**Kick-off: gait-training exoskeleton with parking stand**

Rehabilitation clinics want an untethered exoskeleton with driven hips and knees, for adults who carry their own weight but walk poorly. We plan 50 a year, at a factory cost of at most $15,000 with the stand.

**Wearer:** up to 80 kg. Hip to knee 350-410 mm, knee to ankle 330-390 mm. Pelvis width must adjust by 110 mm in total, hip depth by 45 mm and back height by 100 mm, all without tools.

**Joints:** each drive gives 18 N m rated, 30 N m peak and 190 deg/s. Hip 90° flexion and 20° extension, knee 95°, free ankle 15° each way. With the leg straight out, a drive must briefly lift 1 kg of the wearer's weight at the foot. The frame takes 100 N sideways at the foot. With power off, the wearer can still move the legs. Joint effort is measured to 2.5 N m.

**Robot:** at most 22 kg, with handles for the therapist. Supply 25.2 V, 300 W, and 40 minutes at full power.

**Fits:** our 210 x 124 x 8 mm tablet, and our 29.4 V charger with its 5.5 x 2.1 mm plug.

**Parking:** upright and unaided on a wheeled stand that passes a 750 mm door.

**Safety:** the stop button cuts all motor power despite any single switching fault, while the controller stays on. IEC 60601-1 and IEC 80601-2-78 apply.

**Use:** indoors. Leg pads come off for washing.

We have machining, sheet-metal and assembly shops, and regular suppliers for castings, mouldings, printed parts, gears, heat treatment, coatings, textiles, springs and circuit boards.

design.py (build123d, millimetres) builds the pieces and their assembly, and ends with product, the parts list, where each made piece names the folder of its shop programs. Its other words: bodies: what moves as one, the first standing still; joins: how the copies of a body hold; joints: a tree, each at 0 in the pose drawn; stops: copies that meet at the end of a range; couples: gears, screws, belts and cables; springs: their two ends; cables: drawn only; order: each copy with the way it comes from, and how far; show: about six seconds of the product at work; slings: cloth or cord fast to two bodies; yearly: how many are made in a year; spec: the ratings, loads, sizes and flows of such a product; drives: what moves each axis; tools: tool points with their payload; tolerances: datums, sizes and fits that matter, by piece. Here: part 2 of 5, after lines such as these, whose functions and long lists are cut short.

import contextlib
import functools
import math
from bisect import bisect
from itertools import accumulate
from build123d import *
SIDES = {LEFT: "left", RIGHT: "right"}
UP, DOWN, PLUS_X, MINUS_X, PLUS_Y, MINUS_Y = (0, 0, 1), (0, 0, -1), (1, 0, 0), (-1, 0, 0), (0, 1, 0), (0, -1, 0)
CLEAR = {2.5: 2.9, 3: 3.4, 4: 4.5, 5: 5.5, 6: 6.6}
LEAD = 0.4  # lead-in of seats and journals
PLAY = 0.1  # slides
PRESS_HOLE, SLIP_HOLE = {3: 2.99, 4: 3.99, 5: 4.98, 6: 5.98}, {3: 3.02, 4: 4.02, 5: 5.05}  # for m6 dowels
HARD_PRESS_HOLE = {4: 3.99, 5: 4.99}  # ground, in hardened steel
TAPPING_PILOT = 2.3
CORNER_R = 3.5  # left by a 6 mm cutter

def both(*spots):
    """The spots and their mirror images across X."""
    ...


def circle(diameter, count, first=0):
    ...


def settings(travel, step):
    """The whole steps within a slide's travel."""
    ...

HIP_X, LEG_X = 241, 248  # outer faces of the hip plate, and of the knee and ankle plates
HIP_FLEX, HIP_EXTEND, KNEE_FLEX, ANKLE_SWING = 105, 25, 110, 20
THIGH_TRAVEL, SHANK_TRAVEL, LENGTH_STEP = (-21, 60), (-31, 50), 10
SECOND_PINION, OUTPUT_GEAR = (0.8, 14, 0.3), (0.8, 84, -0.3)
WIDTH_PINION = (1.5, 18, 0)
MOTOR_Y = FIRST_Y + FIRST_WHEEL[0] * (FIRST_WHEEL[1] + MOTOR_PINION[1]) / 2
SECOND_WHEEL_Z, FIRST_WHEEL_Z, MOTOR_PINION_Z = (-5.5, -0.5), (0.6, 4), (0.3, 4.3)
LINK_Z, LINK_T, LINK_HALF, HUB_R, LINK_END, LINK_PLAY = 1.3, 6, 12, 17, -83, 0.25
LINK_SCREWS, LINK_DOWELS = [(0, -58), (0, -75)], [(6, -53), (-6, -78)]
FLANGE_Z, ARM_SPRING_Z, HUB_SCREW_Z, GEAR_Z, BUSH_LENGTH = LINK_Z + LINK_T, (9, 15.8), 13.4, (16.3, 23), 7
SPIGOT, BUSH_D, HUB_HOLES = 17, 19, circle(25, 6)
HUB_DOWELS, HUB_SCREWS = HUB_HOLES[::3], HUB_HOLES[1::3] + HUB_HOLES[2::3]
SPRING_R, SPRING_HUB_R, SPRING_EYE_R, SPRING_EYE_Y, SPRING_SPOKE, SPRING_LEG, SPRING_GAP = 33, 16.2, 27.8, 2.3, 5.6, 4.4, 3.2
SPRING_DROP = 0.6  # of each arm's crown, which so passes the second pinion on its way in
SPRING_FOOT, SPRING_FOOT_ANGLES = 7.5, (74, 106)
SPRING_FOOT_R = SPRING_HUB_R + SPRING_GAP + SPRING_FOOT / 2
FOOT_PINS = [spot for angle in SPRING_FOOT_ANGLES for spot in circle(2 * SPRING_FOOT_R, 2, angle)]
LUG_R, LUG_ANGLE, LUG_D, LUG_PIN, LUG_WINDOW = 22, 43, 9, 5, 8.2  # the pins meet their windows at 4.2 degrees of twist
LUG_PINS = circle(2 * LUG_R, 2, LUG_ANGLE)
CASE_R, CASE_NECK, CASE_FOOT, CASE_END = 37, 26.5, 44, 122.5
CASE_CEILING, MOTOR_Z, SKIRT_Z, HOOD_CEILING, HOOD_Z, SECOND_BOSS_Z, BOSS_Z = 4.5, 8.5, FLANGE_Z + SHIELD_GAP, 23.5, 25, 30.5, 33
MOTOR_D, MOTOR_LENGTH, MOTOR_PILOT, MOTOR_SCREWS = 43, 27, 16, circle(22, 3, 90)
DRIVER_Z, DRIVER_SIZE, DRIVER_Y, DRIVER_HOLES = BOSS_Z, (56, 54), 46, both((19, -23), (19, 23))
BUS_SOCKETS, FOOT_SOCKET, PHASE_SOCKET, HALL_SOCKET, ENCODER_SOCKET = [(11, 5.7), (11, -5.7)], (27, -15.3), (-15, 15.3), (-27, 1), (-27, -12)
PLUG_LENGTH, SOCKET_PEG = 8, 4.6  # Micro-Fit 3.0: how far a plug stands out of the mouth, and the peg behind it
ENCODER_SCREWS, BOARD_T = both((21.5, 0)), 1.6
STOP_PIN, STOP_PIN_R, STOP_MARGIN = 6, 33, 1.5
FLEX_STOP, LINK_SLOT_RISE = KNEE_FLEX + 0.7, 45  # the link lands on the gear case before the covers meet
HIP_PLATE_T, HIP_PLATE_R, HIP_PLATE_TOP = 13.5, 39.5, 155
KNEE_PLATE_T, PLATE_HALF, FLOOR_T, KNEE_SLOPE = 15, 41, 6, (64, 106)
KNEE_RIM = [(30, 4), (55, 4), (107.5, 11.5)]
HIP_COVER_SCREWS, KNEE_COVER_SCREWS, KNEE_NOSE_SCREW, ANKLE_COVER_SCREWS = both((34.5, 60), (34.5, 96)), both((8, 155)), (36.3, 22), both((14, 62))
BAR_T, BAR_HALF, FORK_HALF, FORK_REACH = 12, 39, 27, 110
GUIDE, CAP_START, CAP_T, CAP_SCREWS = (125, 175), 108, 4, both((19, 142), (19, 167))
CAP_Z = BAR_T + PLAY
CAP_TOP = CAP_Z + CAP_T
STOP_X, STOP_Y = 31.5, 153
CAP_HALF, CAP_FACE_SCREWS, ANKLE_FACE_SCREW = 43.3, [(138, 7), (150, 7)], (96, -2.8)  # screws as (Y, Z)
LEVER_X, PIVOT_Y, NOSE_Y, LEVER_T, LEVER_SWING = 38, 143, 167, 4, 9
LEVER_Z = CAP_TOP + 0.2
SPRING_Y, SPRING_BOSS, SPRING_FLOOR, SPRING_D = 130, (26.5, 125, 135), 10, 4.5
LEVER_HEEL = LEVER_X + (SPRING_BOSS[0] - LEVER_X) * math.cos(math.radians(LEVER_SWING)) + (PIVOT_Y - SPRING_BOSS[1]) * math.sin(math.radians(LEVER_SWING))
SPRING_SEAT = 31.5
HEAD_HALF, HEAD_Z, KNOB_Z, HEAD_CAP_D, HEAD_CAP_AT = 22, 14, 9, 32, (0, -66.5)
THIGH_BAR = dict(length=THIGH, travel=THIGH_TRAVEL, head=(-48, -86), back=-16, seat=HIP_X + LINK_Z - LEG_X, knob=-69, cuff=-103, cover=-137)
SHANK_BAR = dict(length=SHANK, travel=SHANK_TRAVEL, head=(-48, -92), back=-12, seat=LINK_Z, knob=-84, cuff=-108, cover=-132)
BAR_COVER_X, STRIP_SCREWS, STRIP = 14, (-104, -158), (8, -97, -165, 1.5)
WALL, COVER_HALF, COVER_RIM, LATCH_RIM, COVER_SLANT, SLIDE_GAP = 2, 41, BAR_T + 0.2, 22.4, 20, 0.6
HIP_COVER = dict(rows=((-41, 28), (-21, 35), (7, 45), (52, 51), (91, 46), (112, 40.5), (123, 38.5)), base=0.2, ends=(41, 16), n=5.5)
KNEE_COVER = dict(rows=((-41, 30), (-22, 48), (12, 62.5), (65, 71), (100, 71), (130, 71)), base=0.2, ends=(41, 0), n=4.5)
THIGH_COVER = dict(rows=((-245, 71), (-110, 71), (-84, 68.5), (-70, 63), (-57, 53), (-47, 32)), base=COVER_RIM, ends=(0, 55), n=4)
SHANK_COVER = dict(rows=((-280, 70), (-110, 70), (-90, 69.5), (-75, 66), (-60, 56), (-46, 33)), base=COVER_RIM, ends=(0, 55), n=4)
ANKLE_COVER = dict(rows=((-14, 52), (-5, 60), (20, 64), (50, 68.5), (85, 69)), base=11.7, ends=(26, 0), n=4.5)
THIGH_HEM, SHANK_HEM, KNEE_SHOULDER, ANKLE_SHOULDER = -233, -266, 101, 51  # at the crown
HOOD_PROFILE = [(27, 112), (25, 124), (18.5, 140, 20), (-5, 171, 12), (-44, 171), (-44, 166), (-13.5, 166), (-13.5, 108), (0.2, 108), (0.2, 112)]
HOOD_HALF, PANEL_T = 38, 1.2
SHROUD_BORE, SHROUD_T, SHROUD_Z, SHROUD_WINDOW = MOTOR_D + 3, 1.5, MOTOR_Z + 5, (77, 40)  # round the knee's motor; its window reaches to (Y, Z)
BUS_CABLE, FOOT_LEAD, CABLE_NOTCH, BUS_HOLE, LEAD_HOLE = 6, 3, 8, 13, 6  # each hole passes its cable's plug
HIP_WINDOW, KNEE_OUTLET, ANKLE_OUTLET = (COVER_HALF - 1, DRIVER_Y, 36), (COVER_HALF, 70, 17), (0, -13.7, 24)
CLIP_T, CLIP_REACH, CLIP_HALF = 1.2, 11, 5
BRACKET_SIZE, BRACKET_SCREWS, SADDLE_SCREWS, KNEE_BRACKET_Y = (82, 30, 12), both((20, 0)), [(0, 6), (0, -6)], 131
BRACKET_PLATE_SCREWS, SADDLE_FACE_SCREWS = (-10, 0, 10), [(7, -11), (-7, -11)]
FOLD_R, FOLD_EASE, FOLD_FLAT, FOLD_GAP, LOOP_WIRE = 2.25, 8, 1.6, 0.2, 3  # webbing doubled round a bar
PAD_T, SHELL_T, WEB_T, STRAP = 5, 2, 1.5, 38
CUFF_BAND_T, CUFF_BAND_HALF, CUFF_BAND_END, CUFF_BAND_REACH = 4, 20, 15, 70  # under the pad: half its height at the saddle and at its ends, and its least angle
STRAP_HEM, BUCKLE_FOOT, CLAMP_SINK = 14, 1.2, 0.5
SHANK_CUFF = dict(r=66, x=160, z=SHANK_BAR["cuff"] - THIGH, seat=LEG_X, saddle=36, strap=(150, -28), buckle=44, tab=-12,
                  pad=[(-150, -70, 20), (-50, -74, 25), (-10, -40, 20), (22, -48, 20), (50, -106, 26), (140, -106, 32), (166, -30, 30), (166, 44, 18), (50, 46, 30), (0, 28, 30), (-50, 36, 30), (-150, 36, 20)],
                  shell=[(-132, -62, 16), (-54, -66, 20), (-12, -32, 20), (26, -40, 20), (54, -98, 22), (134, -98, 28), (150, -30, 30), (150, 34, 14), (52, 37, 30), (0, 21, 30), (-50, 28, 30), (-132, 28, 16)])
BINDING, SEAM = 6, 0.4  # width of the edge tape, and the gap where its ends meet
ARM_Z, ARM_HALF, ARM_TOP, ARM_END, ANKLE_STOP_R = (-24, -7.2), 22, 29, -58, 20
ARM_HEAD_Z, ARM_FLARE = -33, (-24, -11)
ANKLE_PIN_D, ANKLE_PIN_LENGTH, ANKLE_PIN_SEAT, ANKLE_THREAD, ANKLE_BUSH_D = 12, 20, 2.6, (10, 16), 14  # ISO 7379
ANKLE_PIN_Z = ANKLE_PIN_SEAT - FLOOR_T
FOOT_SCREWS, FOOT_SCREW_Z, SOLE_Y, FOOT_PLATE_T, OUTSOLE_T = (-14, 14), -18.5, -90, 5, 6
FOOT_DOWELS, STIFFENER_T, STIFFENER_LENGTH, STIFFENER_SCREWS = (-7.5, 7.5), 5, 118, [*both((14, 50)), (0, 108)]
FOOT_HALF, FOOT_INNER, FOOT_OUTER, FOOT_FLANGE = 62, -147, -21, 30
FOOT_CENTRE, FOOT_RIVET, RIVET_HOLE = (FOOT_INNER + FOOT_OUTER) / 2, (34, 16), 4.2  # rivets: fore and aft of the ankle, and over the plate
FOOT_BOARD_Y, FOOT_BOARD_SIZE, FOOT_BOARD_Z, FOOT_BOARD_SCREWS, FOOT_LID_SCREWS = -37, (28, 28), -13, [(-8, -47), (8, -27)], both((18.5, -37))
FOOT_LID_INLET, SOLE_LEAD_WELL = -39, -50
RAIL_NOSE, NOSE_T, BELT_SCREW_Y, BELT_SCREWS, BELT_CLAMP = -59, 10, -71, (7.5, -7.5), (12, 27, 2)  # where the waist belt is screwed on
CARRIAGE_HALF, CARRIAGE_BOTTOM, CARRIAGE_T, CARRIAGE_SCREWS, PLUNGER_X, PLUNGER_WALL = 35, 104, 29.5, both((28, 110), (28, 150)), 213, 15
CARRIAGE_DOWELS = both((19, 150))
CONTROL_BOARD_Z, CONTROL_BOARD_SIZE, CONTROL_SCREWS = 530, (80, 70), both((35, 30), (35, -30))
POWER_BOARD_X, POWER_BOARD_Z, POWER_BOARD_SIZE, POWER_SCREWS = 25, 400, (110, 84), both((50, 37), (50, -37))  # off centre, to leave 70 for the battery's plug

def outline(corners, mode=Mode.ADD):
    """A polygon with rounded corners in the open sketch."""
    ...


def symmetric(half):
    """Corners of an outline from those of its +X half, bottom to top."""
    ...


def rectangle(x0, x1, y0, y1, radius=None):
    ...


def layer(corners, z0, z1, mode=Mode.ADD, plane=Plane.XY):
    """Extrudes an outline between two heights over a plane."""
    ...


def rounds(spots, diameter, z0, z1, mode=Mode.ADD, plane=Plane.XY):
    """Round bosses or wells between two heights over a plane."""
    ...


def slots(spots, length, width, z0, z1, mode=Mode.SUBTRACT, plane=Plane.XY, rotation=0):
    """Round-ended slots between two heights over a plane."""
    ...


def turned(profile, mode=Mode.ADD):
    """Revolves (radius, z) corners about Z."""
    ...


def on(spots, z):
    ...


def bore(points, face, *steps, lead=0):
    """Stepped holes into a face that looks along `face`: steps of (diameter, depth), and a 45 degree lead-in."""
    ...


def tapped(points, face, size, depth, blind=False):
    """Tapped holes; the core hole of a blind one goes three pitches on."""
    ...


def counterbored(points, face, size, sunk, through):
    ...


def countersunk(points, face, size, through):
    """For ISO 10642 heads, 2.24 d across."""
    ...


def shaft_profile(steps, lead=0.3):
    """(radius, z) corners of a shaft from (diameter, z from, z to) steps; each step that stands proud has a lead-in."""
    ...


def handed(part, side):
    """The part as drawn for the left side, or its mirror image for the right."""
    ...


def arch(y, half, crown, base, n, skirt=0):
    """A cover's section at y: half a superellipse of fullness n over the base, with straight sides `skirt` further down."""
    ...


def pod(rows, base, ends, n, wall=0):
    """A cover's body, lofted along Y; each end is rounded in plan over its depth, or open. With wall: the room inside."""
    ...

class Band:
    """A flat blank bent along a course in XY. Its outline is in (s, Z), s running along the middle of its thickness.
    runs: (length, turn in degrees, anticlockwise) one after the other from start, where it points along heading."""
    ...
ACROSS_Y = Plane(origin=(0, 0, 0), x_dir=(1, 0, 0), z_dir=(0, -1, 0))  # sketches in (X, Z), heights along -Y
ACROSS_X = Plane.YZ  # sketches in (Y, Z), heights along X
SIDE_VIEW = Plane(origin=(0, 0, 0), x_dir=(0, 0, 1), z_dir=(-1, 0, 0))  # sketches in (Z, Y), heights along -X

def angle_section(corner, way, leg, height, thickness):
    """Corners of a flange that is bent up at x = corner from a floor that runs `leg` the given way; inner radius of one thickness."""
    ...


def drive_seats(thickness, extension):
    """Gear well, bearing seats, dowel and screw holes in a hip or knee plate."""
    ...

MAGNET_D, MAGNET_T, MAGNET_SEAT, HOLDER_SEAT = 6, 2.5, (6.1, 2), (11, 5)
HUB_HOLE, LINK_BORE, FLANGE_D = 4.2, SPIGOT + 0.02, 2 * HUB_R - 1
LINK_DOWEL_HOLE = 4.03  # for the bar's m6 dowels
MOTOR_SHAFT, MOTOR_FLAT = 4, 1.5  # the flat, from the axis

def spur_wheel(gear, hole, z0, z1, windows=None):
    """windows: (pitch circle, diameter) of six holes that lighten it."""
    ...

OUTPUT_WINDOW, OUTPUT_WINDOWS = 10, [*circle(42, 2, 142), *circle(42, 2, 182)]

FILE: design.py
def make_output_gear():
    """Pinned to both feet of the spring; the pins of the hub's lugs stand free in two of its windows."""
    bottom, top = GEAR_Z
    with BuildPart() as gear:
        add(spur_wheel(OUTPUT_GEAR, BUSH_D, bottom, top))
        for spots, diameter in ((FOOT_PINS, SLIP_HOLE[4]), (LUG_PINS, LUG_WINDOW), (OUTPUT_WINDOWS, OUTPUT_WINDOW)):
            bore(on(spots, top), UP, (diameter, top - bottom))
    return gear.part


def make_gear_bush():
    """Right under the teeth, so that the mesh doesn't tilt the gear."""
    middle = sum(GEAR_Z) / 2
    with BuildPart() as bush:
        turned(rectangle(SPIGOT / 2, BUSH_D / 2, middle - BUSH_LENGTH / 2, middle + BUSH_LENGTH / 2))
    return bush.part


def on_circle(radius, centre=(0, 0)):
    return lambda vertex: abs(math.dist((vertex.X, vertex.Y), centre) - radius) < 0.01


def spring_foot_sketch():
    first, last = SPRING_FOOT_ANGLES
    with BuildSketch(mode=Mode.PRIVATE) as foot:
        with BuildLine(mode=Mode.PRIVATE):
            course = CenterArc((0, 0), SPRING_FOOT_R, first, last - first)
        SlotArc(course, SPRING_FOOT)
    return foot.sketch


def spring_arm_sketch():
    """From its spoke on +X half way round, thinnest in the middle, and back by a knee and a leg to its foot."""
    half, eye, inner = SPRING_SPOKE / 2, (0, SPRING_EYE_Y), SPRING_HUB_R + SPRING_GAP
    heel = half + SPRING_GAP
    knee = heel + SPRING_SPOKE
    with BuildSketch(mode=Mode.PRIVATE) as room:
        with Locations(eye):
            Circle(SPRING_EYE_R)
        outline([(SPRING_R, half), (SPRING_R, SPRING_R), (-SPRING_R, SPRING_R), (-SPRING_R, knee), (0, knee), (0, half)], Mode.INTERSECT)
    with BuildSketch(mode=Mode.PRIVATE) as leg:
        Circle(inner + SPRING_LEG)
        outline(rectangle(-SPRING_R, 0, heel, SPRING_R), Mode.INTERSECT)
    with BuildSketch(mode=Mode.PRIVATE) as arm:
        with Locations((0, -SPRING_DROP)):
            Circle(SPRING_R)
        outline([(0, -half), (SPRING_R, -half), (SPRING_R, SPRING_R), (-SPRING_R, SPRING_R), (-SPRING_R, heel), (0, heel)], Mode.INTERSECT)
        add(room.sketch, mode=Mode.SUBTRACT)
        add([leg.sketch, spring_foot_sketch()])
        Circle(inner, mode=Mode.SUBTRACT)
        fillet(arm.vertices().filter_by(on_circle(SPRING_EYE_R, eye)).filter_by(lambda v: abs(v.Y - half) < 0.01), 4)
        fillet(arm.vertices().filter_by(lambda v: abs(v.Y - knee) < 0.01), 2.3)
        fillet(arm.vertices().filter_by(on_circle(inner + SPRING_LEG)).sort_by(Axis.Y)[-1], 3)
    return arm.sketch


SPRING_PIN_HOLES = [(HUB_DOWELS, SLIP_HOLE[4]), (FOOT_PINS, HARD_PRESS_HOLE[4]), (LUG_PINS, HARD_PRESS_HOLE[LUG_PIN])]


def make_drive_spring(pin_holes=SPRING_PIN_HOLES):
    """Two like arms, half a turn apart, whose side forces cancel: 15 N m a degree, and 600 MPa at 30 N m. The gear sits on a land on each foot.
    Two lugs of the hub carry pins that take the torque over from 60 N m, or if an arm should crack."""
    bottom, top = ARM_SPRING_Z
    arm, foot = spring_arm_sketch(), spring_foot_sketch()
    with BuildPart() as spring:
        with BuildSketch(Plane.XY.offset(bottom)) as plan:
            Circle(SPRING_HUB_R)
            Rectangle(2 * SPRING_FOOT_R, SPRING_SPOKE)
            SlotCenterToCenter(2 * LUG_R, LUG_D, rotation=LUG_ANGLE)
            fillet(plan.vertices().filter_by(on_circle(SPRING_HUB_R)), SPRING_GAP)
            with PolarLocations(0, 2):
                add(arm)
        extrude(amount=top - bottom)
        with BuildSketch(Plane.XY.offset(top)):
            with PolarLocations(0, 2):
                add(foot)
        extrude(amount=GEAR_Z[0] - top)
        for side in SIDES:  # the screws' heads lie under the gear
            layer(rectangle(-11, 11, *sorted((side * 6.6, side * 17)), 3), HUB_SCREW_Z, top, Mode.SUBTRACT)
        bore([(0, 0, top)], UP, (SPIGOT + 0.2, top - bottom))
        for spots, diameter in ((HUB_SCREWS, HUB_HOLE), *pin_holes):
            bore(on(spots, GEAR_Z[0]), UP, (diameter, GEAR_Z[0] - bottom))
    return spring.part


def link_sketch():
    with BuildSketch() as sketch:
        Circle(HUB_R)
        outline(symmetric([(LINK_HALF, LINK_END, 6), (LINK_HALF, 0)]))
        fillet(sketch.vertices().filter_by(lambda v: -HUB_R < v.Y < 0), 10)
    return sketch.sketch


def make_output_link():
    with BuildPart() as link:
        extrude(link_sketch(), amount=LINK_T)
        bore([(0, 0, LINK_T)], UP, (LINK_BORE, LINK_T))
        tapped(on(HUB_SCREWS, LINK_T), UP, 4, LINK_T)
        bore(on(HUB_DOWELS, LINK_T), UP, (PRESS_HOLE[4], LINK_T))
        bore(on(LINK_SCREWS, LINK_T), UP, (CLEAR[5], LINK_T))
        bore(on(LINK_DOWELS, LINK_T), UP, (LINK_DOWEL_HOLE, LINK_T))
    return link.part


def make_motor_stator():
    """Flange, winding and the board of the incremental encoder, whose tab carries the socket."""
    with BuildPart() as stator:
        turned([(2.02, -1.2), (MOTOR_PILOT / 2, -1.2), (MOTOR_PILOT / 2, 0), (MOTOR_D / 2, 0), (MOTOR_D / 2, 6), (18, 6), (18, MOTOR_LENGTH - 3), (2.02, MOTOR_LENGTH - 3)])
        layer(rectangle(-12, 12, -31, -16), 4, 5.6)
        layer(rectangle(-10, 10, -31, -24), 5.6, 10)
        tapped(on(MOTOR_SCREWS, 0), DOWN, 3, 5)
    return stator.part


def make_motor_rotor():
    end = MOTOR_PINION_Z[0] - MOTOR_Z
    with BuildPart() as rotor:
        turned([(0, end), (MOTOR_SHAFT / 2, end), (MOTOR_SHAFT / 2, MOTOR_LENGTH - 2.9), (18.4, MOTOR_LENGTH - 2.9), (18.4, 7), (21.4, 7), (21.4, MOTOR_LENGTH, 2), (0, MOTOR_LENGTH)])
        layer(rectangle(MOTOR_FLAT, MOTOR_SHAFT, -MOTOR_SHAFT, MOTOR_SHAFT), end, MOTOR_PINION_Z[1] - MOTOR_Z, Mode.SUBTRACT)
    return rotor.part


def make_encoder():
    """The sensor's carrier, 1 mm over the magnet, and its socket."""
    with BuildPart() as encoder:
        with BuildSketch():
            SlotCenterToCenter(2 * ENCODER_SCREWS[0][0], 8)
            Circle(10)
        extrude(amount=BOARD_T)
        layer(rectangle(-5, 5, 3, 7), BOARD_T, BOARD_T + 3)
        bore(on(ENCODER_SCREWS, BOARD_T), UP, (2.7, BOARD_T))
    return encoder.part


def make_magnet():
    with BuildPart() as magnet:
        turned(shaft_profile([(MAGNET_D, 0, MAGNET_T)], 0.2))
    return magnet.part


def bare_board(size, holes, diameter, pegs=()):
    """pegs: holes for the snap pegs of Micro-Fit sockets."""
    with BuildPart() as board:
        with BuildSketch():
            RectangleRounded(*size, 2)
            with Locations(*holes):
                Circle(diameter / 2, mode=Mode.SUBTRACT)
        extrude(amount=BOARD_T)
        if pegs:
            bore(on(pegs, BOARD_T), UP, (3, BOARD_T))
    return board.part


FOOT_BOARD_HOLES = [(x, y - FOOT_BOARD_Y) for x, y in FOOT_BOARD_SCREWS]


def make_driver_board():
    return bare_board(DRIVER_SIZE, DRIVER_HOLES, 2.7, [(x - math.copysign(SOCKET_PEG, x), y) for x, y in (*BUS_SOCKETS, PHASE_SOCKET)])


def make_foot_board():
    return bare_board(FOOT_BOARD_SIZE, FOOT_BOARD_HOLES, 2.7)


RESISTOR_T, RESISTOR_HOLE = 3.2, 3.2


def make_brake_resistor():
    """TO-220, drawn about its screw hole."""
    with BuildPart() as resistor:
        layer(rectangle(-5.2, 5.2, -3.3, 13), 0, RESISTOR_T)
        bore([(0, 0, RESISTOR_T)], UP, (RESISTOR_HOLE, RESISTOR_T))
    return resistor.part


def make_control_board():
    return bare_board(CONTROL_BOARD_SIZE, CONTROL_SCREWS, 3.2)


def make_power_board():
    return bare_board(POWER_BOARD_SIZE, POWER_SCREWS, 3.2)


# ---------------------------------------------------------------- Leg frame


def make_hip_plate():
    with BuildPart() as plate:
        with BuildSketch():
            Circle(HIP_PLATE_R)
            outline(symmetric([(HIP_PLATE_R, 0), (HIP_PLATE_R, 107, 3), (CARRIAGE_HALF, 107), (CARRIAGE_HALF, HIP_PLATE_TOP, 5)]))
        extrude(amount=-HIP_PLATE_T)
        drive_seats(HIP_PLATE_T, HIP_EXTEND)
        tapped(on(CARRIAGE_SCREWS, 0), UP, 4, HIP_PLATE_T)
        bore(on(CARRIAGE_DOWELS, 0), UP, (PRESS_HOLE[4], HIP_PLATE_T))
        counterbored(on(HIP_COVER_SCREWS, -HIP_PLATE_T), DOWN, 3, 3.5, HIP_PLATE_T)
    return plate.part


def guide_rib():
    """The rib between the legs of a fork, with the cap's screw holes."""
    layer(rectangle(PLAY - FORK_HALF, FORK_HALF - PLAY, *GUIDE, 4), 0, CAP_Z)
    tapped(on(CAP_SCREWS, CAP_Z), UP, 4, CAP_Z + FLOOR_T)


RIM_X, FORK_ROOM = BAR_HALF + 2 * PLAY, 0.4  # beside the fork: the plates' rims, and the play in the covers


def make_knee_plate():
    with BuildPart() as plate:
        with BuildSketch():
            Circle(PLATE_HALF)
            outline(symmetric([(PLATE_HALF, 0), (PLATE_HALF, GUIDE[1], 2)]))
        extrude(amount=-KNEE_PLATE_T)
        layer([(-KNEE_PLATE_T, KNEE_SLOPE[0]), (-FLOOR_T, KNEE_SLOPE[1]), (-FLOOR_T, GUIDE[1]), (-KNEE_PLATE_T, GUIDE[1])], -PLATE_HALF, PLATE_HALF, Mode.SUBTRACT, SIDE_VIEW)
        for side in SIDES:
            layer([(0, KNEE_RIM[0][0]), *((z, y) for y, z in KNEE_RIM), (0, KNEE_RIM[-1][0])], *sorted((side * RIM_X, side * PLATE_HALF)), plane=SIDE_VIEW)
        guide_rib()
        drive_seats(KNEE_PLATE_T, 0)
        tapped([(x, y + KNEE_BRACKET_Y, CAP_Z) for x, y in BRACKET_SCREWS], UP, 4, CAP_Z + FLOOR_T)
        counterbored(on(KNEE_COVER_SCREWS, -FLOOR_T), DOWN, 3, 12, CAP_Z + FLOOR_T)
        counterbored(on(both(KNEE_NOSE_SCREW), -KNEE_PLATE_T), DOWN, 3, 5, KNEE_PLATE_T)
    return plate.part


def make_ankle_plate():
    top, step = KNEE_RIM[-1][1], 72
    lower = symmetric([(10, -14, 10), (PLATE_HALF, 8, 6), (PLATE_HALF, GUIDE[1], 2)])
    with BuildPart() as plate:
        layer(lower, -FLOOR_T, top)
        layer(rectangle(-PLATE_HALF, PLATE_HALF, KNEE_RIM[-1][0], GUIDE[1]), 0, top, Mode.SUBTRACT)
        layer(rectangle(-PLATE_HALF, PLATE_HALF, step, GUIDE[1]), top - 2, top, Mode.SUBTRACT)
        layer(rectangle(-RIM_X, RIM_X, 30, GUIDE[0], 4), 0, top, Mode.SUBTRACT)
        guide_rib()
        layer(rectangle(-18, 18, 74, 116, 8), -FLOOR_T, 0, Mode.SUBTRACT)  # window
        layer(rectangle(-11, 11, 132, 168, 5), -2, CAP_Z, Mode.SUBTRACT)  # lightening
        tapped([(0, 0, top)], UP, ANKLE_THREAD[0], top + FLOOR_T)
        bore([(0, 0, -FLOOR_T)], DOWN, (ANKLE_PIN_D + 0.01, ANKLE_PIN_SEAT), lead=LEAD)
        for side in SIDES:
            tapped([(side * PLATE_HALF, *ANKLE_FACE_SCREW)], (side, 0, 0), 3, 6, blind=True)
        bore([(0, ANKLE_STOP_R, top)], UP, (PRESS_HOLE[STOP_PIN], top + FLOOR_T))
        bore(on(ANKLE_COVER_SCREWS, 0), UP, (CLEAR[3], FLOOR_T))
    return plate.part


def forked_bar(length, travel, head, back, seat, knob, cuff, cover):
    """A head that takes the output link, and two legs that slide in the next guide, notched for the latch and grooved for its stop pins."""
    crotch, end, shoulder = GUIDE[1] - length - travel[0], GUIDE[1] - length - FORK_REACH, knob - 19
    with BuildPart() as bar:
        with BuildSketch():
            outline(symmetric([(FORK_HALF, crotch, 4), (FORK_HALF, end, 2), (BAR_HALF, end, 2), (BAR_HALF, shoulder, 4), (HEAD_HALF, shoulder, CORNER_R), (HEAD_HALF, knob)]))
            with Locations(*both(*((LEVER_X + PLAY + 2, NOSE_Y - length - step) for step in settings(travel, LENGTH_STEP)))):
                SlotCenterToCenter(4, 4.2, mode=Mode.SUBTRACT)
        extrude(amount=BAR_T)
        layer(symmetric([(HEAD_HALF, head[1]), (HEAD_HALF, head[0], 15)]), back, HEAD_Z)
        layer(rectangle(-LINK_HALF - LINK_PLAY, LINK_HALF + LINK_PLAY, LINK_END - 0.5, 0, 5), seat, HEAD_Z, Mode.SUBTRACT)
        slots(both((STOP_X, STOP_Y - length - sum(travel) / 2)), travel[1] - travel[0] + 3, 3.2, BAR_T - 2.5, BAR_T, rotation=90)
        tapped(on(LINK_SCREWS, seat), UP, 5, seat - back)
        bore(on(LINK_DOWELS, seat), UP, (PRESS_HOLE[4], seat - back))
        tapped(on([HEAD_CAP_AT], seat), UP, 3, seat - back)
        tapped([(x, y + cuff, BAR_T) for x, y in BRACKET_SCREWS], UP, 4, BAR_T)
        counterbored(on(both((BAR_COVER_X, cover)), 0), DOWN, 3, 2.5, BAR_T)
        for side in SIDES:
            tapped([(side * HEAD_HALF, knob, KNOB_Z)], (side, 0, 0), 5, HEAD_HALF - LINK_HALF)
    return bar.part


def make_thigh_bar():
    with BuildPart() as bar:
        add(forked_bar(**THIGH_BAR))
        layer(rectangle(-27, 27, -157, -144, 4), 3, BAR_T, Mode.SUBTRACT)  # lightening
        layer(rectangle(-27, 27, -130, -111, 4), 3, BAR_T, Mode.SUBTRACT)
        for side in SIDES:
            tapped([(side * BAR_HALF, y, BAR_T / 2) for y in STRIP_SCREWS], (side, 0, 0), 3, 6, blind=True)
    return bar.part


def make_shank_bar():
    return forked_bar(**SHANK_BAR)


def make_head_cap():
    with BuildPart() as cap:
        rounds([(0, 0)], HEAD_CAP_D, 0, STRIP[3])
        bore([(0, 0, STRIP[3])], UP, (CLEAR[3], STRIP[3]))
    return cap.part


STRIP_OUTLINE = rectangle(-STRIP[0] / 2, STRIP[0] / 2, STRIP[2], STRIP[1], 1)


def make_wear_strip():
    thickness = STRIP[3]
    with BuildPart() as strip:
        layer(STRIP_OUTLINE, 0, thickness)
        bore([(0, y, thickness) for y in STRIP_SCREWS], UP, (CLEAR[3], thickness))
    return strip.part


def make_guide_cap():
    """Closes a guide and carries the latch on whichever edge faces forward; its arc slot backs the latch pin right over the bar."""
    with BuildPart() as cap:
        layer(symmetric([(CASE_NECK + 1, CASE_END + 1.5, 3.5), (CASE_NECK + 1, CAP_START), (CAP_HALF, CAP_START, 1), (CAP_HALF, GUIDE[1], 1)]), 0, CAP_TOP)
        layer(rectangle(-RIM_X, RIM_X, CAP_START, GUIDE[1]), 0, CAP_Z, Mode.SUBTRACT)
        layer(rectangle(-SPRING_BOSS[0], *SPRING_BOSS), CAP_TOP, LATCH_RIM - 0.4)
        with BuildSketch():
            with Locations(*both((LEVER_X + 5, NOSE_Y))):
                SlotCenterToCenter(10, 6.4)
        extrude(amount=CAP_Z, mode=Mode.SUBTRACT)
        with BuildSketch():
            for side in SIDES:
                with BuildLine(mode=Mode.PRIVATE):
                    course = CenterArc((side * LEVER_X, PIVOT_Y), NOSE_Y - PIVOT_Y, 90 + side * 0.5, -side * 2 * LEVER_SWING)
                SlotArc(course, 4.2)
        extrude(amount=CAP_TOP, mode=Mode.SUBTRACT)
        rounds(both((LEVER_X - 1, PIVOT_Y)), 6, 0, CAP_Z, Mode.SUBTRACT)  # clears the pivot's tap
        bore(on(CAP_SCREWS, CAP_TOP), UP, (CLEAR[4], CAP_T))
        bore(on(KNEE_COVER_SCREWS, CAP_TOP), UP, (CLEAR[3], CAP_T))
        bore(on(both((STOP_X, STOP_Y)), CAP_TOP), UP, (PRESS_HOLE[3], CAP_T))
        tapped(on(both((LEVER_X, PIVOT_Y)), CAP_TOP), UP, 3, CAP_T)
        for side in SIDES:
            bore([(side * SPRING_BOSS[0], SPRING_Y, SPRING_Z)], (side, 0, 0), (SPRING_D + 0.3, SPRING_BOSS[0] - SPRING_FLOOR))
            tapped([(side * CAP_HALF, *spot) for spot in CAP_FACE_SCREWS], (side, 0, 0), 3, CAP_HALF - RIM_X)
    return cap.part


SPRING_Z = LEVER_Z + LEVER_T / 2 + 0.2
LEVER_TAIL, SPRING_SLOT = CAP_START + 4, SPRING_D + 0.5
LEVER_OUTLINE = [(40, LEVER_TAIL), (50, LEVER_TAIL), (50, 130), (46, 133, 2), (46, 173, 3), (LEVER_HEEL, 173, 4), (LEVER_HEEL, SPRING_Y + SPRING_SLOT / 2), (SPRING_SEAT, SPRING_Y + SPRING_SLOT / 2),
                 (SPRING_SEAT, SPRING_Y - SPRING_SLOT / 2), (LEVER_HEEL, SPRING_Y - SPRING_SLOT / 2), (LEVER_HEEL, 123, 1), (40, 118, 3)]

def make_latch_lever():
    with BuildPart() as lever:
        layer(LEVER_OUTLINE, -LEVER_T / 2, LEVER_T / 2)
        bore([(LEVER_X, PIVOT_Y, LEVER_T / 2)], UP, (4.05, LEVER_T))
        bore([(LEVER_X, NOSE_Y, LEVER_T / 2)], UP, (PRESS_HOLE[4], LEVER_T))
    return lever.part


def make_latch_button(side):
    """Thumb pad on the lever's tail, drawn about its middle; it reaches inward over the cap's edge."""
    with BuildPart() as button:
        layer(rectangle(49, 53, -9.5, 9.5, 1), -12, 3.6)
        layer(rectangle(46.5, 50, -9.5, 9.5), -2, 3.6)
        layer(rectangle(46, 50, -8.2, 9.5), -2.2, 2.2, Mode.SUBTRACT)
    return handed(button.part, -side)


LATCH_SPRING = dict(wire=0.8, outer=SPRING_D, active_coils=16, free_length=26.5, fitted_length=SPRING_SEAT - SPRING_FLOOR)  # 15 to 20 N at the button


def make_latch_spring():
    with BuildPart() as spring:
        turned(rectangle(SPRING_D / 2 - LATCH_SPRING["wire"], SPRING_D / 2, 0, LATCH_SPRING["fitted_length"]))
    return spring.part


def make_wing_knob():
    """Two-winged knob on an M5 stud, bearing face on z = 0."""
    with BuildPart() as knob:
        turned(shaft_profile([(5, -11, 0), (11, 0, 4)]))
        layer([(8.5, 0, 7), (0, 17.5, 3), (-8.5, 0, 7), (0, -17.5, 3)], 4, 11)
        fillet(knob.edges().group_by(Axis.Z)[-1], 1.2)
        bore([(0, 0, 11)], UP, (8, 1.5), (3.5, 3.5))
    return knob.part


# ---------------------------------------------------------------- Cuffs


def make_cuff_bracket():
    length, height, thickness = BRACKET_SIZE
    with BuildPart() as bracket:
        layer(rectangle(-length / 2, length / 2, -height / 2, height / 2, 1.5), -thickness, 0)
        for side in SIDES:
            layer(rectangle(*sorted((side * 26, side * 50)), -11.2, 11.2, 3.5), -thickness, 2 - thickness, Mode.SUBTRACT)
        counterbored(on(BRACKET_SCREWS, -thickness), DOWN, 4, 4.5, thickness)
        tapped(on(SADDLE_SCREWS, 0), UP, 4, thickness)
        for side in SIDES:
            tapped([(side * length / 2, y, -5) for y in BRACKET_PLATE_SCREWS], (side, 0, 0), 3, 6, blind=True)
    return bracket.part


BRACKET_PLATE = [(-5, -15, 1), (5, -17, 1), (5, 17, 1), (-5, 15, 1)]


def make_bracket_plate():
    with BuildPart() as plate:
        layer(BRACKET_PLATE, 0, STRIP[3])
        bore([(0, y, STRIP[3]) for y in BRACKET_PLATE_SCREWS], UP, (CLEAR[3], STRIP[3]))
    return plate.part


def saddle_gap(cuff):
    return cuff["seat"] - BRACKET_SIZE[2] - cuff["x"] - cuff["r"]


def make_saddle(cuff):
    """The curved arm between a bracket and its cuff's shell; its flat back is on z = 0."""
    half, gap = cuff["saddle"], saddle_gap(cuff)
    with BuildPart() as saddle:
        layer([(half, -30), (half, -4, 3), (half - 8, 0, 8), (8 - half, 0, 8), (-half, -4, 3), (-half, -30)], -11, 11, plane=ACROSS_Y)
        rounds([(0, -gap - cuff["r"])], 2 * cuff["r"], -11, 11, Mode.SUBTRACT, ACROSS_Y)
        bore(on(SADDLE_SCREWS, 0), UP, (CLEAR[4], gap + 1))
        for side in SIDES:
            if cuff is SHANK_CUFF:
                tapped([(side * half, *spot) for spot in SADDLE_FACE_SCREWS], (side, 0, 0), 3, 6, blind=True)
            else:
                bore([(side * half, y, -11) for _, y in SADDLE_SCREWS], (side, 0, 0), (3, 1))  # flush screws
    return saddle.part


LOOP_REACH = 8
LOOP_BAR = Vector(LOOP_REACH - LOOP_WIRE / 2, 0, LOOP_WIRE / 2)  # the bar that the webbing goes round
CUFF_LOOP_AT, CHEST_LOOPS_AT = Pos(LOOP_REACH + 11, 0, 1), [Pos(side * (LOOP_REACH + 27), 0, WEB_T) for side in SIDES]


def buckle_radius(cuff):
    return cuff["r"] + BUCKLE_FOOT


def cuff_strap(cuff):
    """From its clamp on the rear of the shell round the inside of the leg, through the buckle's loop, and back on itself by hook and loop."""
    r, bar = cuff["r"] + 1.5 * WEB_T, CUFF_LOOP_AT.position + LOOP_BAR + (0, 0, buckle_radius(cuff))
    first = 360 - cuff["buckle"] + math.degrees(STRAP_HEM / 2 / r)
    free = math.sqrt(bar.length**2 - (r + FOLD_R) ** 2)
    turn = first - cuff["buckle"] - math.degrees(math.atan2(bar.X, bar.Z) + math.atan2(free, r + FOLD_R))
    course = Band(circle(2 * r, 1, first)[0], first - 90, [(math.radians(turn) * r, -turn), (free, 0)], WEB_T)
    return course.doubled(1, cuff["strap"][0]).strip(STRAP, holes=[(STRAP_HEM / 2, z, CLEAR[4]) for z in BELT_SCREWS])


def cuff_layers(cuff, side):
    """Pad, band, shell, binding and strap round Z. Angles run from the outer side toward the front, and Z points down on the left leg.
    Strap and buckle are screwed to the ends of the metal band, which takes the drive's push to the saddle; the shell's ends spring open for the leg."""
    r, anchor, level = cuff["r"], cuff["buckle"], cuff["strap"][1]
    holes = [*((0, y, CLEAR[4]) for _, y in SADDLE_SCREWS), *both(*((anchor, level + z, CLEAR[4]) for z in BELT_SCREWS))]
    end, low = max(CUFF_BAND_REACH, anchor + 8), level - CUFF_BAND_END
    metal = symmetric([(12, -CUFF_BAND_HALF, 20), (anchor - 10, low, 20), (end, low, 5), (end, level + CUFF_BAND_END, 5), (36, CUFF_BAND_HALF, 30)])
    bands = {"pad": Band.ring(r - SHELL_T - CUFF_BAND_T - PAD_T / 2, PAD_T, cuff["pad"]),
             "shell": Band.ring(r - SHELL_T / 2, SHELL_T, cuff["shell"], holes),
             "binding": Band.ring(r + WEB_T / 2, WEB_T, cuff["shell"], window=BINDING)}
    bands = {name: band.handed(-side) for name, band in bands.items()}
    return {**bands, "band": Band.ring(r - SHELL_T - CUFF_BAND_T / 2, CUFF_BAND_T, metal, holes), "strap": cuff_strap(cuff)}


# The end of a cuff's strap is doubled under its clamp
HEM = Band((-STRAP_HEM / 2, 0), 0, [(STRAP_HEM, 0)], WEB_T).strip(STRAP, radius=6, holes=[(STRAP_HEM / 2, z, CLEAR[4]) for z in BELT_SCREWS])
BUCKLE_SCREWS, BUCKLE_THREAD = [(0, y) for y in BELT_SCREWS], 7


def make_cuff_buckle():
    with BuildPart() as buckle:
        layer(rectangle(-15, 15, -22, 22, 5), 0, 3)
        layer(rectangle(-11, 15, -17, 17, 4), 3, 7)
        fillet(buckle.edges().group_by(Axis.Z)[-1], 1.5)
        layer(rectangle(-6, 6, -14, 14, 3), -BUCKLE_FOOT, 0)
        tapped(on(BUCKLE_SCREWS, -BUCKLE_FOOT), DOWN, 4, BUCKLE_THREAD)
        add(CUFF_LOOP_AT * make_strap_loop(STRAP), mode=Mode.SUBTRACT)  # the loop's eye
    return buckle.part


def make_strap_loop(width):
    """Welded wire loop for webbing of that width."""
    half = width / 2 + 1.5
    with BuildPart() as loop:
        layer(rectangle(-LOOP_REACH, LOOP_REACH, -half - LOOP_WIRE, half + LOOP_WIRE, 1.5 + LOOP_WIRE), 0, LOOP_WIRE)
        layer(rectangle(LOOP_WIRE - LOOP_REACH, LOOP_REACH - LOOP_WIRE, -half, half, 1.5), 0, LOOP_WIRE, Mode.SUBTRACT)
        fillet(loop.edges().filter_by(Plane.XY), 1.4)
    return loop.part


PULL_TAB = Band((-13, 0), 0, [(26, 0)], WEB_T, rectangle(0, 26, -8, 8, 1))
KNEE_PAD = Band((-30, 0), 0, [(60, 0)], 10, [(0, -18, 6), (16, -38, 6), (44, -38, 6), (60, -18, 6), (60, 18, 6), (44, 38, 6), (16, 38, 6), (0, 18, 6)])


# ---------------------------------------------------------------- Ankle and foot


def make_ankle_arm():
    inner, outer = ARM_Z
    swing = ANKLE_SWING - math.degrees(0.1 / ANKLE_STOP_R)
    with BuildPart() as arm:
        layer(symmetric([(ARM_HALF, ARM_END, 2), (ARM_HALF, 12, 10), (13, ARM_TOP, 8)]), ARM_HEAD_Z, outer)
        layer([(inner, ARM_END), (inner, ARM_FLARE[0]), (ARM_HEAD_Z, ARM_FLARE[1]), (ARM_HEAD_Z, ARM_END)], -ARM_HALF, ARM_HALF, Mode.SUBTRACT, SIDE_VIEW)
        bore([(0, 0, outer)], UP, (ANKLE_BUSH_D, outer - inner), lead=LEAD)
        bore([(0, ARM_TOP, ARM_HEAD_Z + 6)], PLUS_Y, (3, 3))  # a sunk set screw
        bore([(0, 0, ARM_HEAD_Z)], DOWN, (20, ANKLE_PIN_Z - ANKLE_PIN_LENGTH - ARM_HEAD_Z + 0.5))
        with BuildSketch(Plane.XY.offset(outer)):
            with BuildLine(mode=Mode.PRIVATE):
                course = CenterArc((0, 0), ANKLE_STOP_R, 90 - swing, 2 * swing)
            SlotArc(course, STOP_PIN + 0.2)
        extrude(amount=-6, mode=Mode.SUBTRACT)
        half = FOOT_BOARD_SIZE[0] / 2 + 1
        layer(rectangle(-half, half, FOOT_BOARD_Y - half, FOOT_BOARD_Y + half, 3.2), FOOT_BOARD_Z, outer, Mode.SUBTRACT)
        tapped(on(FOOT_BOARD_SCREWS, FOOT_BOARD_Z), UP, 2.5, FOOT_BOARD_Z - inner)
        tapped(on(FOOT_LID_SCREWS, outer), UP, 2.5, outer - inner)
        layer(rectangle(-4, 4, SOLE_LEAD_WELL - 4, SOLE_LEAD_WELL + 4, 2.5), FOOT_SCREW_Z - 2.5, outer, Mode.SUBTRACT)  # the sole sensor's lead goes round the board's edge
        bore([(0, ARM_END, FOOT_SCREW_Z)], MINUS_Y, (4, 11))
        tapped([(x, ARM_END, FOOT_SCREW_Z) for x in FOOT_SCREWS], MINUS_Y, 5, 11, blind=True)
        bore([(x, ARM_END, FOOT_SCREW_Z) for x in FOOT_DOWELS], MINUS_Y, (SLIP_HOLE[4], 5.5))
    return arm.part


FOOT_LID_T = 4


def make_foot_lid():
    with BuildPart() as lid:
        layer(rectangle(-ARM_HALF, ARM_HALF, ARM_END, -17, 3), 0, FOOT_LID_T)
        chamfer(lid.edges().group_by(Axis.Z)[-1], 1)
        layer(rectangle(-14, 14, FOOT_BOARD_Y - 14, FOOT_BOARD_Y + 14, 3), 0, FOOT_LID_T - WALL, Mode.SUBTRACT)
        bore(on(FOOT_LID_SCREWS, FOOT_LID_T), UP, (CLEAR[2.5], FOOT_LID_T))
        bore([(0, FOOT_LID_INLET, FOOT_LID_T)], UP, (LEAD_HOLE, FOOT_LID_T))
    return lid.part


def make_foot_block():
    """Spaces the foot plate from the arm; drawn with Z up the leg and Y inward."""
    with BuildPart() as block:
        layer(rectangle(-ARM_HALF, ARM_HALF, 0, -ARM_Z[0], 3), SOLE_Y, SOLE_Y + 9)
        layer(rectangle(-ARM_HALF + 2, ARM_HALF - 2, 9, -ARM_Z[0], 3), SOLE_Y + 9, ARM_END)
        bore([(x, -FOOT_SCREW_Z, ARM_END) for x in FOOT_SCREWS], UP, (CLEAR[5], ARM_END - SOLE_Y))
        bore([(x, -FOOT_SCREW_Z, ARM_END) for x in FOOT_DOWELS], UP, (PRESS_HOLE[4], ARM_END - SOLE_Y))
        bore([(0, -FOOT_SCREW_Z, ARM_END)], UP, (4, ARM_END - SOLE_Y))  # the sole sensor's lead
        layer(rectangle(-5, 5, 14, 30, 3.5), SOLE_Y, SOLE_Y + 1, Mode.SUBTRACT)
    return block.part


FOOT_FLAT = (2 * FOOT_PLATE_T - FOOT_OUTER, -FOOT_INNER - 2 * FOOT_PLATE_T)
FOOT_OUTLINE = symmetric([(ARM_HALF, 0, 3), (ARM_HALF, FOOT_FLAT[0], 2), (FOOT_HALF, FOOT_FLAT[0], 14), (FOOT_HALF, FOOT_FLAT[1])])
FOOT_FLANGES = [(-FOOT_INNER, -1, (-46, 46)), (-FOOT_OUTER, 1, (-46, -26)), (-FOOT_OUTER, 1, (26, 46))]  # outer face, the way to the sole, span


def make_foot_plate():
    """Sole plate with flanges that the binding is riveted to, drawn with Z up the leg and Y inward."""
    with BuildPart() as plate:
        layer(FOOT_OUTLINE, 0, FOOT_PLATE_T)
        for face, way, span in FOOT_FLANGES:
            layer(angle_section(face, way, 2 * FOOT_PLATE_T + 1, FOOT_FLANGE, FOOT_PLATE_T), *span, plane=ACROSS_X)
        bore(both((FOOT_RIVET[0], -FOOT_INNER, FOOT_PLATE_T + FOOT_RIVET[1])), PLUS_Y, (RIVET_HOLE, -FOOT_INNER))
        bore([(x, -FOOT_SCREW_Z, FOOT_PLATE_T) for x in FOOT_SCREWS], UP, (CLEAR[5], FOOT_PLATE_T))
        countersunk(on(STIFFENER_SCREWS, FOOT_PLATE_T), UP, 3, FOOT_PLATE_T)
    return plate.part


STIFFENER_OUTLINE = rectangle(-ARM_HALF, ARM_HALF, 0, STIFFENER_LENGTH, 3)
OUTSOLE_OUTLINE = symmetric([(ARM_HALF + 0.5, STIFFENER_LENGTH + 0.5, 3), (ARM_HALF + 0.5, FOOT_FLAT[0], 3), (FOOT_HALF, FOOT_FLAT[0], 14), (FOOT_HALF, FOOT_FLAT[1], 14)])
INSOLE_OUTLINE = rectangle(4 - FOOT_HALF, FOOT_HALF - 4, 34, 134, 14)
INSOLE_T = 2


def make_sole_stiffener():
    """Carries the sole plate out from the block; it lies between the outsole's heel and forefoot."""
    with BuildPart() as stiffener:
        layer(STIFFENER_OUTLINE, 0, STIFFENER_T)
        countersunk([(x, -FOOT_SCREW_Z, 0) for x in FOOT_SCREWS], DOWN, 5, STIFFENER_T)
        tapped(on(STIFFENER_SCREWS, STIFFENER_T), UP, 3, STIFFENER_T)
    return stiffener.part


def make_outsole():
    with BuildPart() as sole:
        layer(OUTSOLE_OUTLINE, 0, OUTSOLE_T)
    return sole.part


def make_insole():
    with BuildPart() as sole:
        layer(INSOLE_OUTLINE, 0, INSOLE_T)
    return sole.part


def make_sole_sensor():
    """One foil with a field under the heel and one under the midfoot, at the plate's front edge."""
    with BuildPart() as sensor:
        for side in SIDES:
            layer(rectangle(*sorted((side * 20, side * 56)), -20, 20, 3), 0, 0.5)
        layer(rectangle(-20, 20, -4, 4), 0, 0.5)
        layer(rectangle(-4, 4, FOOT_CENTRE + 16, -4), 0, 0.5)
    return sensor.part


# The bands of a foot are the same left and right; their courses run across the foot from its middle.
FOOT_BAND_X = FOOT_CENTRE - FOOT_INNER - FOOT_PLATE_T - PAD_T / 2
INSTEP_TILT, INSTEP_Y, INSTEP_HEIGHT, INSTEP_R, INSTEP_START, HEEL_START, STRAP_TIP_TURNS = 20, 14, 90, 54, 8, 24, (0, -27)
INSTEP_RIVET = Vector(0, -FOOT_RIVET[0] - INSTEP_Y, FOOT_RIVET[1]).rotate(Axis.X, -90 - INSTEP_TILT)
rivet_holes = lambda course, s, z: [(s, z, RIVET_HOLE), (course.length - s, z, RIVET_HOLE)]
heel_course = Band.through([(-FOOT_BAND_X, HEEL_START), (-FOOT_BAND_X, 86, 50), (FOOT_BAND_X, 86, 50), (FOOT_BAND_X, HEEL_START)], PAD_T)
HEEL_CUP = heel_course.cut_to([(0, 5), (36, 5, 10), (56, 22, 20), (heel_course.length - 56, 22, 20), (heel_course.length - 36, 5, 10), (heel_course.length, 5), (heel_course.length, 78, 12),
                               (heel_course.length - 50, 100, 50), (50, 100, 50), (0, 78, 12)], rivet_holes(heel_course, FOOT_RIVET[0] - HEEL_START, FOOT_RIVET[1]))
instep_course = Band.through([(-FOOT_BAND_X, INSTEP_START), (-FOOT_BAND_X, INSTEP_HEIGHT, INSTEP_R), (FOOT_BAND_X, INSTEP_HEIGHT, INSTEP_R), (FOOT_BAND_X, INSTEP_START)], PAD_T)
wing_course = instep_course.beside(0, instep_course.length / 2 - 3, 0, PAD_T)  # a wing on each flange; they part over the instep
INSTEP_WING = wing_course.cut_to([(0, -12, 3), (18, -12), (60, -34, 60), (wing_course.length, -34, 4), (wing_course.length, 44, 4), (16, 54, 8), (0, 4, 3)],
                                 [(INSTEP_RIVET.Y - INSTEP_START, INSTEP_RIVET.Z, RIVET_HOLE)]).flipped()
flap_course = instep_course.beside(52, instep_course.length - 52, -(PAD_T + 4) / 2, 4)
INSTEP_FLAP = flap_course.cut_to([(0, -18, 8), (30, -28, 30), (flap_course.length - 30, -28, 30), (flap_course.length, -18, 8), (flap_course.length, 44, 12), (flap_course.length / 2, 36, 200), (0, 44, 12)])
INSTEP_STRAP = flap_course.beside(6, flap_course.length - 6, -(4 + WEB_T) / 2, WEB_T).strip(STRAP, 5, 5)
FOOT_TAB, FOOT_TAB_AT = Band.through([(0, 0), (16, 0, 3), (16, 22)], WEB_T).strip(14), (44, 41)
STRAP_TIP = INSTEP_STRAP.beside(INSTEP_STRAP.length / 2 + 16, INSTEP_STRAP.length / 2 + 32, -(WEB_T + 2) / 2, 2).strip(STRAP, 5, 4)


# ---------------------------------------------------------------- Limb covers, drawn for the left leg, whose front is -X


def cover_bosses(spots, z0, shape, diameter=9, height=90):
    """Screw bosses from z0 up into the wall."""
    add([Solid.make_cylinder(diameter / 2, height, Plane((x, y, z0))).intersect(pod(**shape, wall=WALL / 2)).solids()[0] for x, y in spots])
    bore(on(spots, z0), DOWN, (TAPPING_PILOT, 12))


def slanted(y, crown, above=True):
    """Side outline of all that lies above or below the slanted hem that passes the crown at y."""
    rise = math.tan(math.radians(COVER_SLANT))
    return [(-20, y + (crown + 20) * rise), (90, y - (90 - crown) * rise), (90, y + (300 if above else -300)), (-20, y + (300 if above else -300))]


def light_slit(y, z):
    slots([(z, y)], 20, 2.5, COVER_HALF - 1.3, COVER_HALF + 2, plane=SIDE_VIEW, rotation=90)


def flush_screw(x, y, z):
    """The seat and socket of a small flush screw in a cover's front wall"""
    bore([(x - 1, y, z)], MINUS_X, (5, 1.6), (2, 2.1))


def link_slot(y_front, y_rear):
    """Room for the output link between plate and cover."""
    layer([(-60, -60), (60, -60), (60, y_rear), (0, 0), (-60, y_front)], -5, FLANGE_Z + 0.7, Mode.SUBTRACT)


@functools.cache
def left_hip_cover():
    with BuildPart() as hood:
        layer(HOOD_PROFILE, -HOOD_HALF, HOOD_HALF, plane=SIDE_VIEW)
        fillet(hood.edges().filter_by(lambda e: abs(e.center().X) > HOOD_HALF - 1 and e.center().Y > 115 and e.center().Z + e.center().Y > 136 and not (e.center().Y < 167 and e.center().Z < -10)), 4)
        layer([(-14, 107), (16, 107), (16, 136), (-7, 166), (-14, 166)], -CARRIAGE_HALF - 0.4, CARRIAGE_HALF + 0.4, Mode.SUBTRACT, SIDE_VIEW)
        for side in SIDES:  # finger recess with a vent
            layer(rectangle(7, 30, 116, 138, 2), *sorted((side * (HOOD_HALF - 1), side * 50)), Mode.SUBTRACT, SIDE_VIEW)
            layer(rectangle(7.5, 21, 124.5, 130, 1), *sorted((side * 30, side * 50)), Mode.SUBTRACT, SIDE_VIEW)
        slots([(0, PLUNGER_X - HIP_X - 10)], 37, 17, -172, -165, plane=ACROSS_Y, rotation=90)  # the cover comes off past the plunger
    face, *centre = HIP_WINDOW
    window = lambda margin, x0, x1, mode: slots([tuple(centre)], BUS_HOLE + BUS_CABLE + 2 * margin, BUS_HOLE + 2 * margin, x0, x1, mode, ACROSS_X)
    with BuildPart() as cover:
        add(pod(**HIP_COVER))
        add(hood.part)
        window(4, face - 10, face, Mode.ADD)
        add(pod(**HIP_COVER, wall=WALL), mode=Mode.SUBTRACT)
        layer(rectangle(-CASE_NECK - 0.5, CASE_NECK + 0.5, 100, CASE_END + 0.6), 0, MOTOR_Z + 5, Mode.SUBTRACT)
        cover_bosses(HIP_COVER_SCREWS, 0, HIP_COVER, 11, 20)
        link_slot(LINK_SLOT_RISE, -36)
        light_slit(47, 17)
        window(3, face - WALL, face, Mode.ADD)  # a flat wall for the grommet, in line with the bus socket
        for margin, x0, x1 in ((2, face - 10, face - WALL), (2, face, face + 3), (0, face - WALL, face)):
            window(margin, x0, x1, Mode.SUBTRACT)
    return cover.part


def make_hip_cover(side):
    return handed(left_hip_cover(), side)


def crown_panel(shape, y0, y1):
    """The dark oval on a drive cover's crown."""
    with BuildPart() as panel:
        add(pod(**shape, wall=-PANEL_T - 0.1))
        with BuildSketch(Plane.XY.offset(20)):
            with Locations((0, (y0 + y1) / 2)):
                SlotOverall(y1 - y0, 52, rotation=90)
        extrude(amount=70, mode=Mode.INTERSECT)
        add(pod(**shape, wall=-0.1), mode=Mode.SUBTRACT)
    return panel.part


def make_hip_panel():
    return crown_panel(HIP_COVER, -25, 82)


def make_knee_panel():
    return crown_panel(KNEE_COVER, -14, 76)


def sleeve_cover(shape, hem, bar, apron=None):
    """The upper cover of a limb, which slides over the lower one; the wing knob holds its top, and the cable comes in under its rim."""
    crown, knob = shape["rows"][0][1], bar["knob"]
    notch = GUIDE[1] - bar["length"] - bar["travel"][0] + 3
    across = Plane(origin=(0, knob, KNOB_Z), x_dir=(0, 0, 1), z_dir=(-1, 0, 0))
    with BuildPart() as cover:
        add(pod(**shape))
        add(pod(**shape, wall=WALL), mode=Mode.SUBTRACT)
        add(Solid.make_cylinder(18, 25, across.offset(HEAD_HALF)).intersect(pod(**shape, wall=WALL / 2)).solids()[0])
        layer(rectangle(-6, 10, -7, 7, 5), HEAD_HALF, HEAD_HALF + 2.5, plane=across)
        rounds([(0, 0)], 32, HEAD_HALF + 2.5, 60, Mode.SUBTRACT, across)
        rounds([(0, 0)], CLEAR[5], 0, 60, Mode.SUBTRACT, across)
        layer(rectangle(-HEAD_HALF, HEAD_HALF, bar["head"][1], 0), 0, HEAD_Z + 0.3, Mode.SUBTRACT)
        layer(rectangle(-50, 50, -400, bar["head"][1] + 2), 0, BAR_T + 0.1, Mode.SUBTRACT)
        cover_bosses(both((BAR_COVER_X, bar["cover"])), BAR_T, shape)
        layer(slanted(hem, crown, above=False), -50, 50, Mode.SUBTRACT, SIDE_VIEW)
        layer(rectangle(-50, 50, -400, notch), 0, LATCH_RIM, Mode.SUBTRACT)
        if apron:  # over the bar's edge
            layer(rectangle(0.2 - COVER_HALF, -BAR_HALF - 0.3, *apron), 3.5, COVER_RIM + 3)
        flush_screw(-COVER_HALF, notch + 6, 18)
    return cover.part


GROMMET_LIP, GROMMET_PLAY = 1.2, 0.3


def make_grommet(cable, hole, wall):
    """Slit, so that it goes on behind the plug, and tight on the cable; the wall's outer face is on z = 0."""
    groove, lip, inner = hole / 2, hole / 2 + GROMMET_LIP, -wall - GROMMET_PLAY
    with BuildPart() as grommet:
        turned([(cable / 2, inner - GROMMET_LIP), (lip, inner - GROMMET_LIP, 1), (lip, inner), (groove, inner), (groove, 0), (lip, 0), (lip, GROMMET_LIP, 1), (cable / 2, GROMMET_LIP)])
    return grommet.part


def make_hip_grommet():
    """Oval, for two bus cables side by side."""
    oval = lambda width, z0, z1, mode: slots([(0, 0)], width + BUS_CABLE, width, z0, z1, mode)
    inner, lip = -WALL - GROMMET_PLAY, BUS_HOLE + 2 * GROMMET_LIP
    with BuildPart() as grommet:
        oval(lip, inner - GROMMET_LIP, inner, Mode.ADD)
        oval(BUS_HOLE, inner, 0, Mode.ADD)
        oval(lip, 0, GROMMET_LIP, Mode.ADD)
        fillet(grommet.edges().group_by(Axis.Z)[-1], 1)
        oval(BUS_CABLE, inner - GROMMET_LIP, GROMMET_LIP, Mode.SUBTRACT)
    return grommet.part


def make_cable_clip(cable):
    """P-clip with its tab on z = 0; the cable runs along X."""
    eye = [(-CLIP_REACH, CLIP_T + cable / 2)]
    with BuildPart() as clip:
        layer(symmetric([(CLIP_HALF, -CLIP_REACH), (CLIP_HALF, 5.5, 4)]), 0, 2 * CLIP_T)
        rounds(eye, cable + 2 * CLIP_T, -CLIP_HALF, CLIP_HALF, plane=ACROSS_X)
        rounds(eye, cable, -CLIP_HALF, CLIP_HALF, Mode.SUBTRACT, ACROSS_X)
        bore([(0, 0, 2 * CLIP_T)], UP, (5.3, 2 * CLIP_T))
    return clip.part


@functools.cache
def left_thigh_cover():
    return sleeve_cover(THIGH_COVER, THIGH_HEM, THIGH_BAR)


def make_thigh_cover(side):
    return handed(left_thigh_cover(), side)


@functools.cache
def left_shank_cover():
    with BuildPart() as cover:
        add(sleeve_cover(SHANK_COVER, SHANK_HEM, SHANK_BAR, apron=(-142, -103)))
        bore([(-12, SHANK_COVER["rows"][-1][0], 20)], PLUS_Y, (4, 9))
    return cover.part


def make_shank_cover(side):
    return handed(left_shank_cover(), side)


def fork_way():
    layer(rectangle(-BAR_HALF - FORK_ROOM, BAR_HALF + FORK_ROOM, KNEE_RIM[0][0], CAP_START), 0, BAR_T + FORK_ROOM, Mode.SUBTRACT)


def tongued_cover(shape, shoulder, sleeve, hem, bar, shroud=None):
    """The lower cover of a limb, with a tongue that slides in the upper one and carries the length scale. A shroud is left standing in its hollow."""
    crown, rise = sleeve["rows"][0][1], math.tan(math.radians(COVER_SLANT))
    prism = lambda inset, skirt: Solid.extrude(Face(arch(shoulder - 12, COVER_HALF - inset, crown - inset, sleeve["base"], sleeve["n"], skirt)), (0, 160, 0))
    tongue, inside = prism(WALL + SLIDE_GAP, 0), prism(2 * WALL + SLIDE_GAP, 14)
    pointer = hem + bar["length"]
    with BuildPart() as room:
        add(pod(**shape, wall=WALL))
        layer(slanted(shoulder - WALL, crown), -50, 50, Mode.SUBTRACT, SIDE_VIEW)
    with BuildPart() as cover:
        add(pod(**shape))
        layer(slanted(shoulder, crown), -50, 50, Mode.SUBTRACT, SIDE_VIEW)
        add(tongue)
        add([hollow - shroud if shroud else hollow for hollow in (inside, room.part)], mode=Mode.SUBTRACT)
        layer(slanted(pointer + bar["travel"][1] + 6, crown), -50, 50, Mode.SUBTRACT, SIDE_VIEW)
        layer(rectangle(-50, 50, CAP_START - 0.5, 300), -5, LATCH_RIM, Mode.SUBTRACT)
        with BuildSketch(SIDE_VIEW.offset(COVER_HALF - WALL - SLIDE_GAP - 1)):
            with Locations(*((36, pointer + (crown - 36) * rise + step) for step in settings(bar["travel"], LENGTH_STEP))):
                Rectangle(12, 0.8)
        extrude(amount=2, mode=Mode.SUBTRACT)
    return cover.part


def motor_shroud():
    """Hangs from the knee cover's crown round the motor's bell, and keeps the bus cable's bight off it. Its window clears the driver and the motor's leads."""
    motor, (edge, top), crown = [(0, MOTOR_Y)], SHROUD_WINDOW, KNEE_COVER["rows"][-1][1]
    with BuildPart() as shroud:
        rounds(motor, SHROUD_BORE + 2 * SHROUD_T, SHROUD_Z, crown)
        rounds(motor, SHROUD_BORE, SHROUD_Z, crown, Mode.SUBTRACT)
        layer(rectangle(-COVER_HALF, COVER_HALF, 0, edge), 0, top, Mode.SUBTRACT)
    return shroud.part


@functools.cache
def left_knee_cover():
    rim = [(y - 0.5 if k == 0 else y, z + 0.2) for k, (y, z) in enumerate(KNEE_RIM)]
    with BuildPart() as cover:
        add(tongued_cover(KNEE_COVER, KNEE_SHOULDER, THIGH_COVER, THIGH_HEM, THIGH_BAR, motor_shroud()))
        layer([(-5, rim[0][0]), *((z, y) for y, z in rim), (COVER_RIM, CAP_START), (-5, CAP_START)], -50, 50, Mode.SUBTRACT, SIDE_VIEW)
        fork_way()
        rounds(KNEE_COVER_SCREWS, 9, CAP_TOP, THIGH_COVER["rows"][0][1] - 3.4)
        bore(on(KNEE_COVER_SCREWS, CAP_TOP), DOWN, (TAPPING_PILOT, 12))
        rounds([(-KNEE_NOSE_SCREW[0], KNEE_NOSE_SCREW[1])], 7.5, 0, 16)
        bore([(-KNEE_NOSE_SCREW[0], KNEE_NOSE_SCREW[1], 0)], DOWN, (TAPPING_PILOT, 12))
        link_slot(-160, LINK_SLOT_RISE)
        light_slit(31, 20)
        bore([KNEE_OUTLET], PLUS_X, (LEAD_HOLE, 4))  # clear of the fork, and above where the bent shank comes
    return cover.part


def make_knee_cover(side):
    return handed(left_knee_cover(), side)


@functools.cache
def left_ankle_cover():
    with BuildPart() as cover:
        add(tongued_cover(ANKLE_COVER, ANKLE_SHOULDER, SHANK_COVER, SHANK_HEM, SHANK_BAR))
        fork_way()
        rounds(ANKLE_COVER_SCREWS, 9, 0, SHANK_COVER["rows"][0][1] - 4)
        flush_screw(WALL + SLIDE_GAP - COVER_HALF, ANKLE_FACE_SCREW[0], 17)
        bore(on(ANKLE_COVER_SCREWS, 0), DOWN, (TAPPING_PILOT, 12))
        bore([Vector(ANKLE_OUTLET) + MINUS_Y], MINUS_Y, (LEAD_HOLE, 6))
    return cover.part


def make_ankle_cover(side):
    return handed(left_ankle_cover(), side)


# ---------------------------------------------------------------- Pelvis; beam pieces have X across, Y up and Z forward

RACK_PITCH, RACK_LINE = math.pi * WIDTH_PINION[0], WIDTH_PINION[0] * WIDTH_PINION[1] / 2
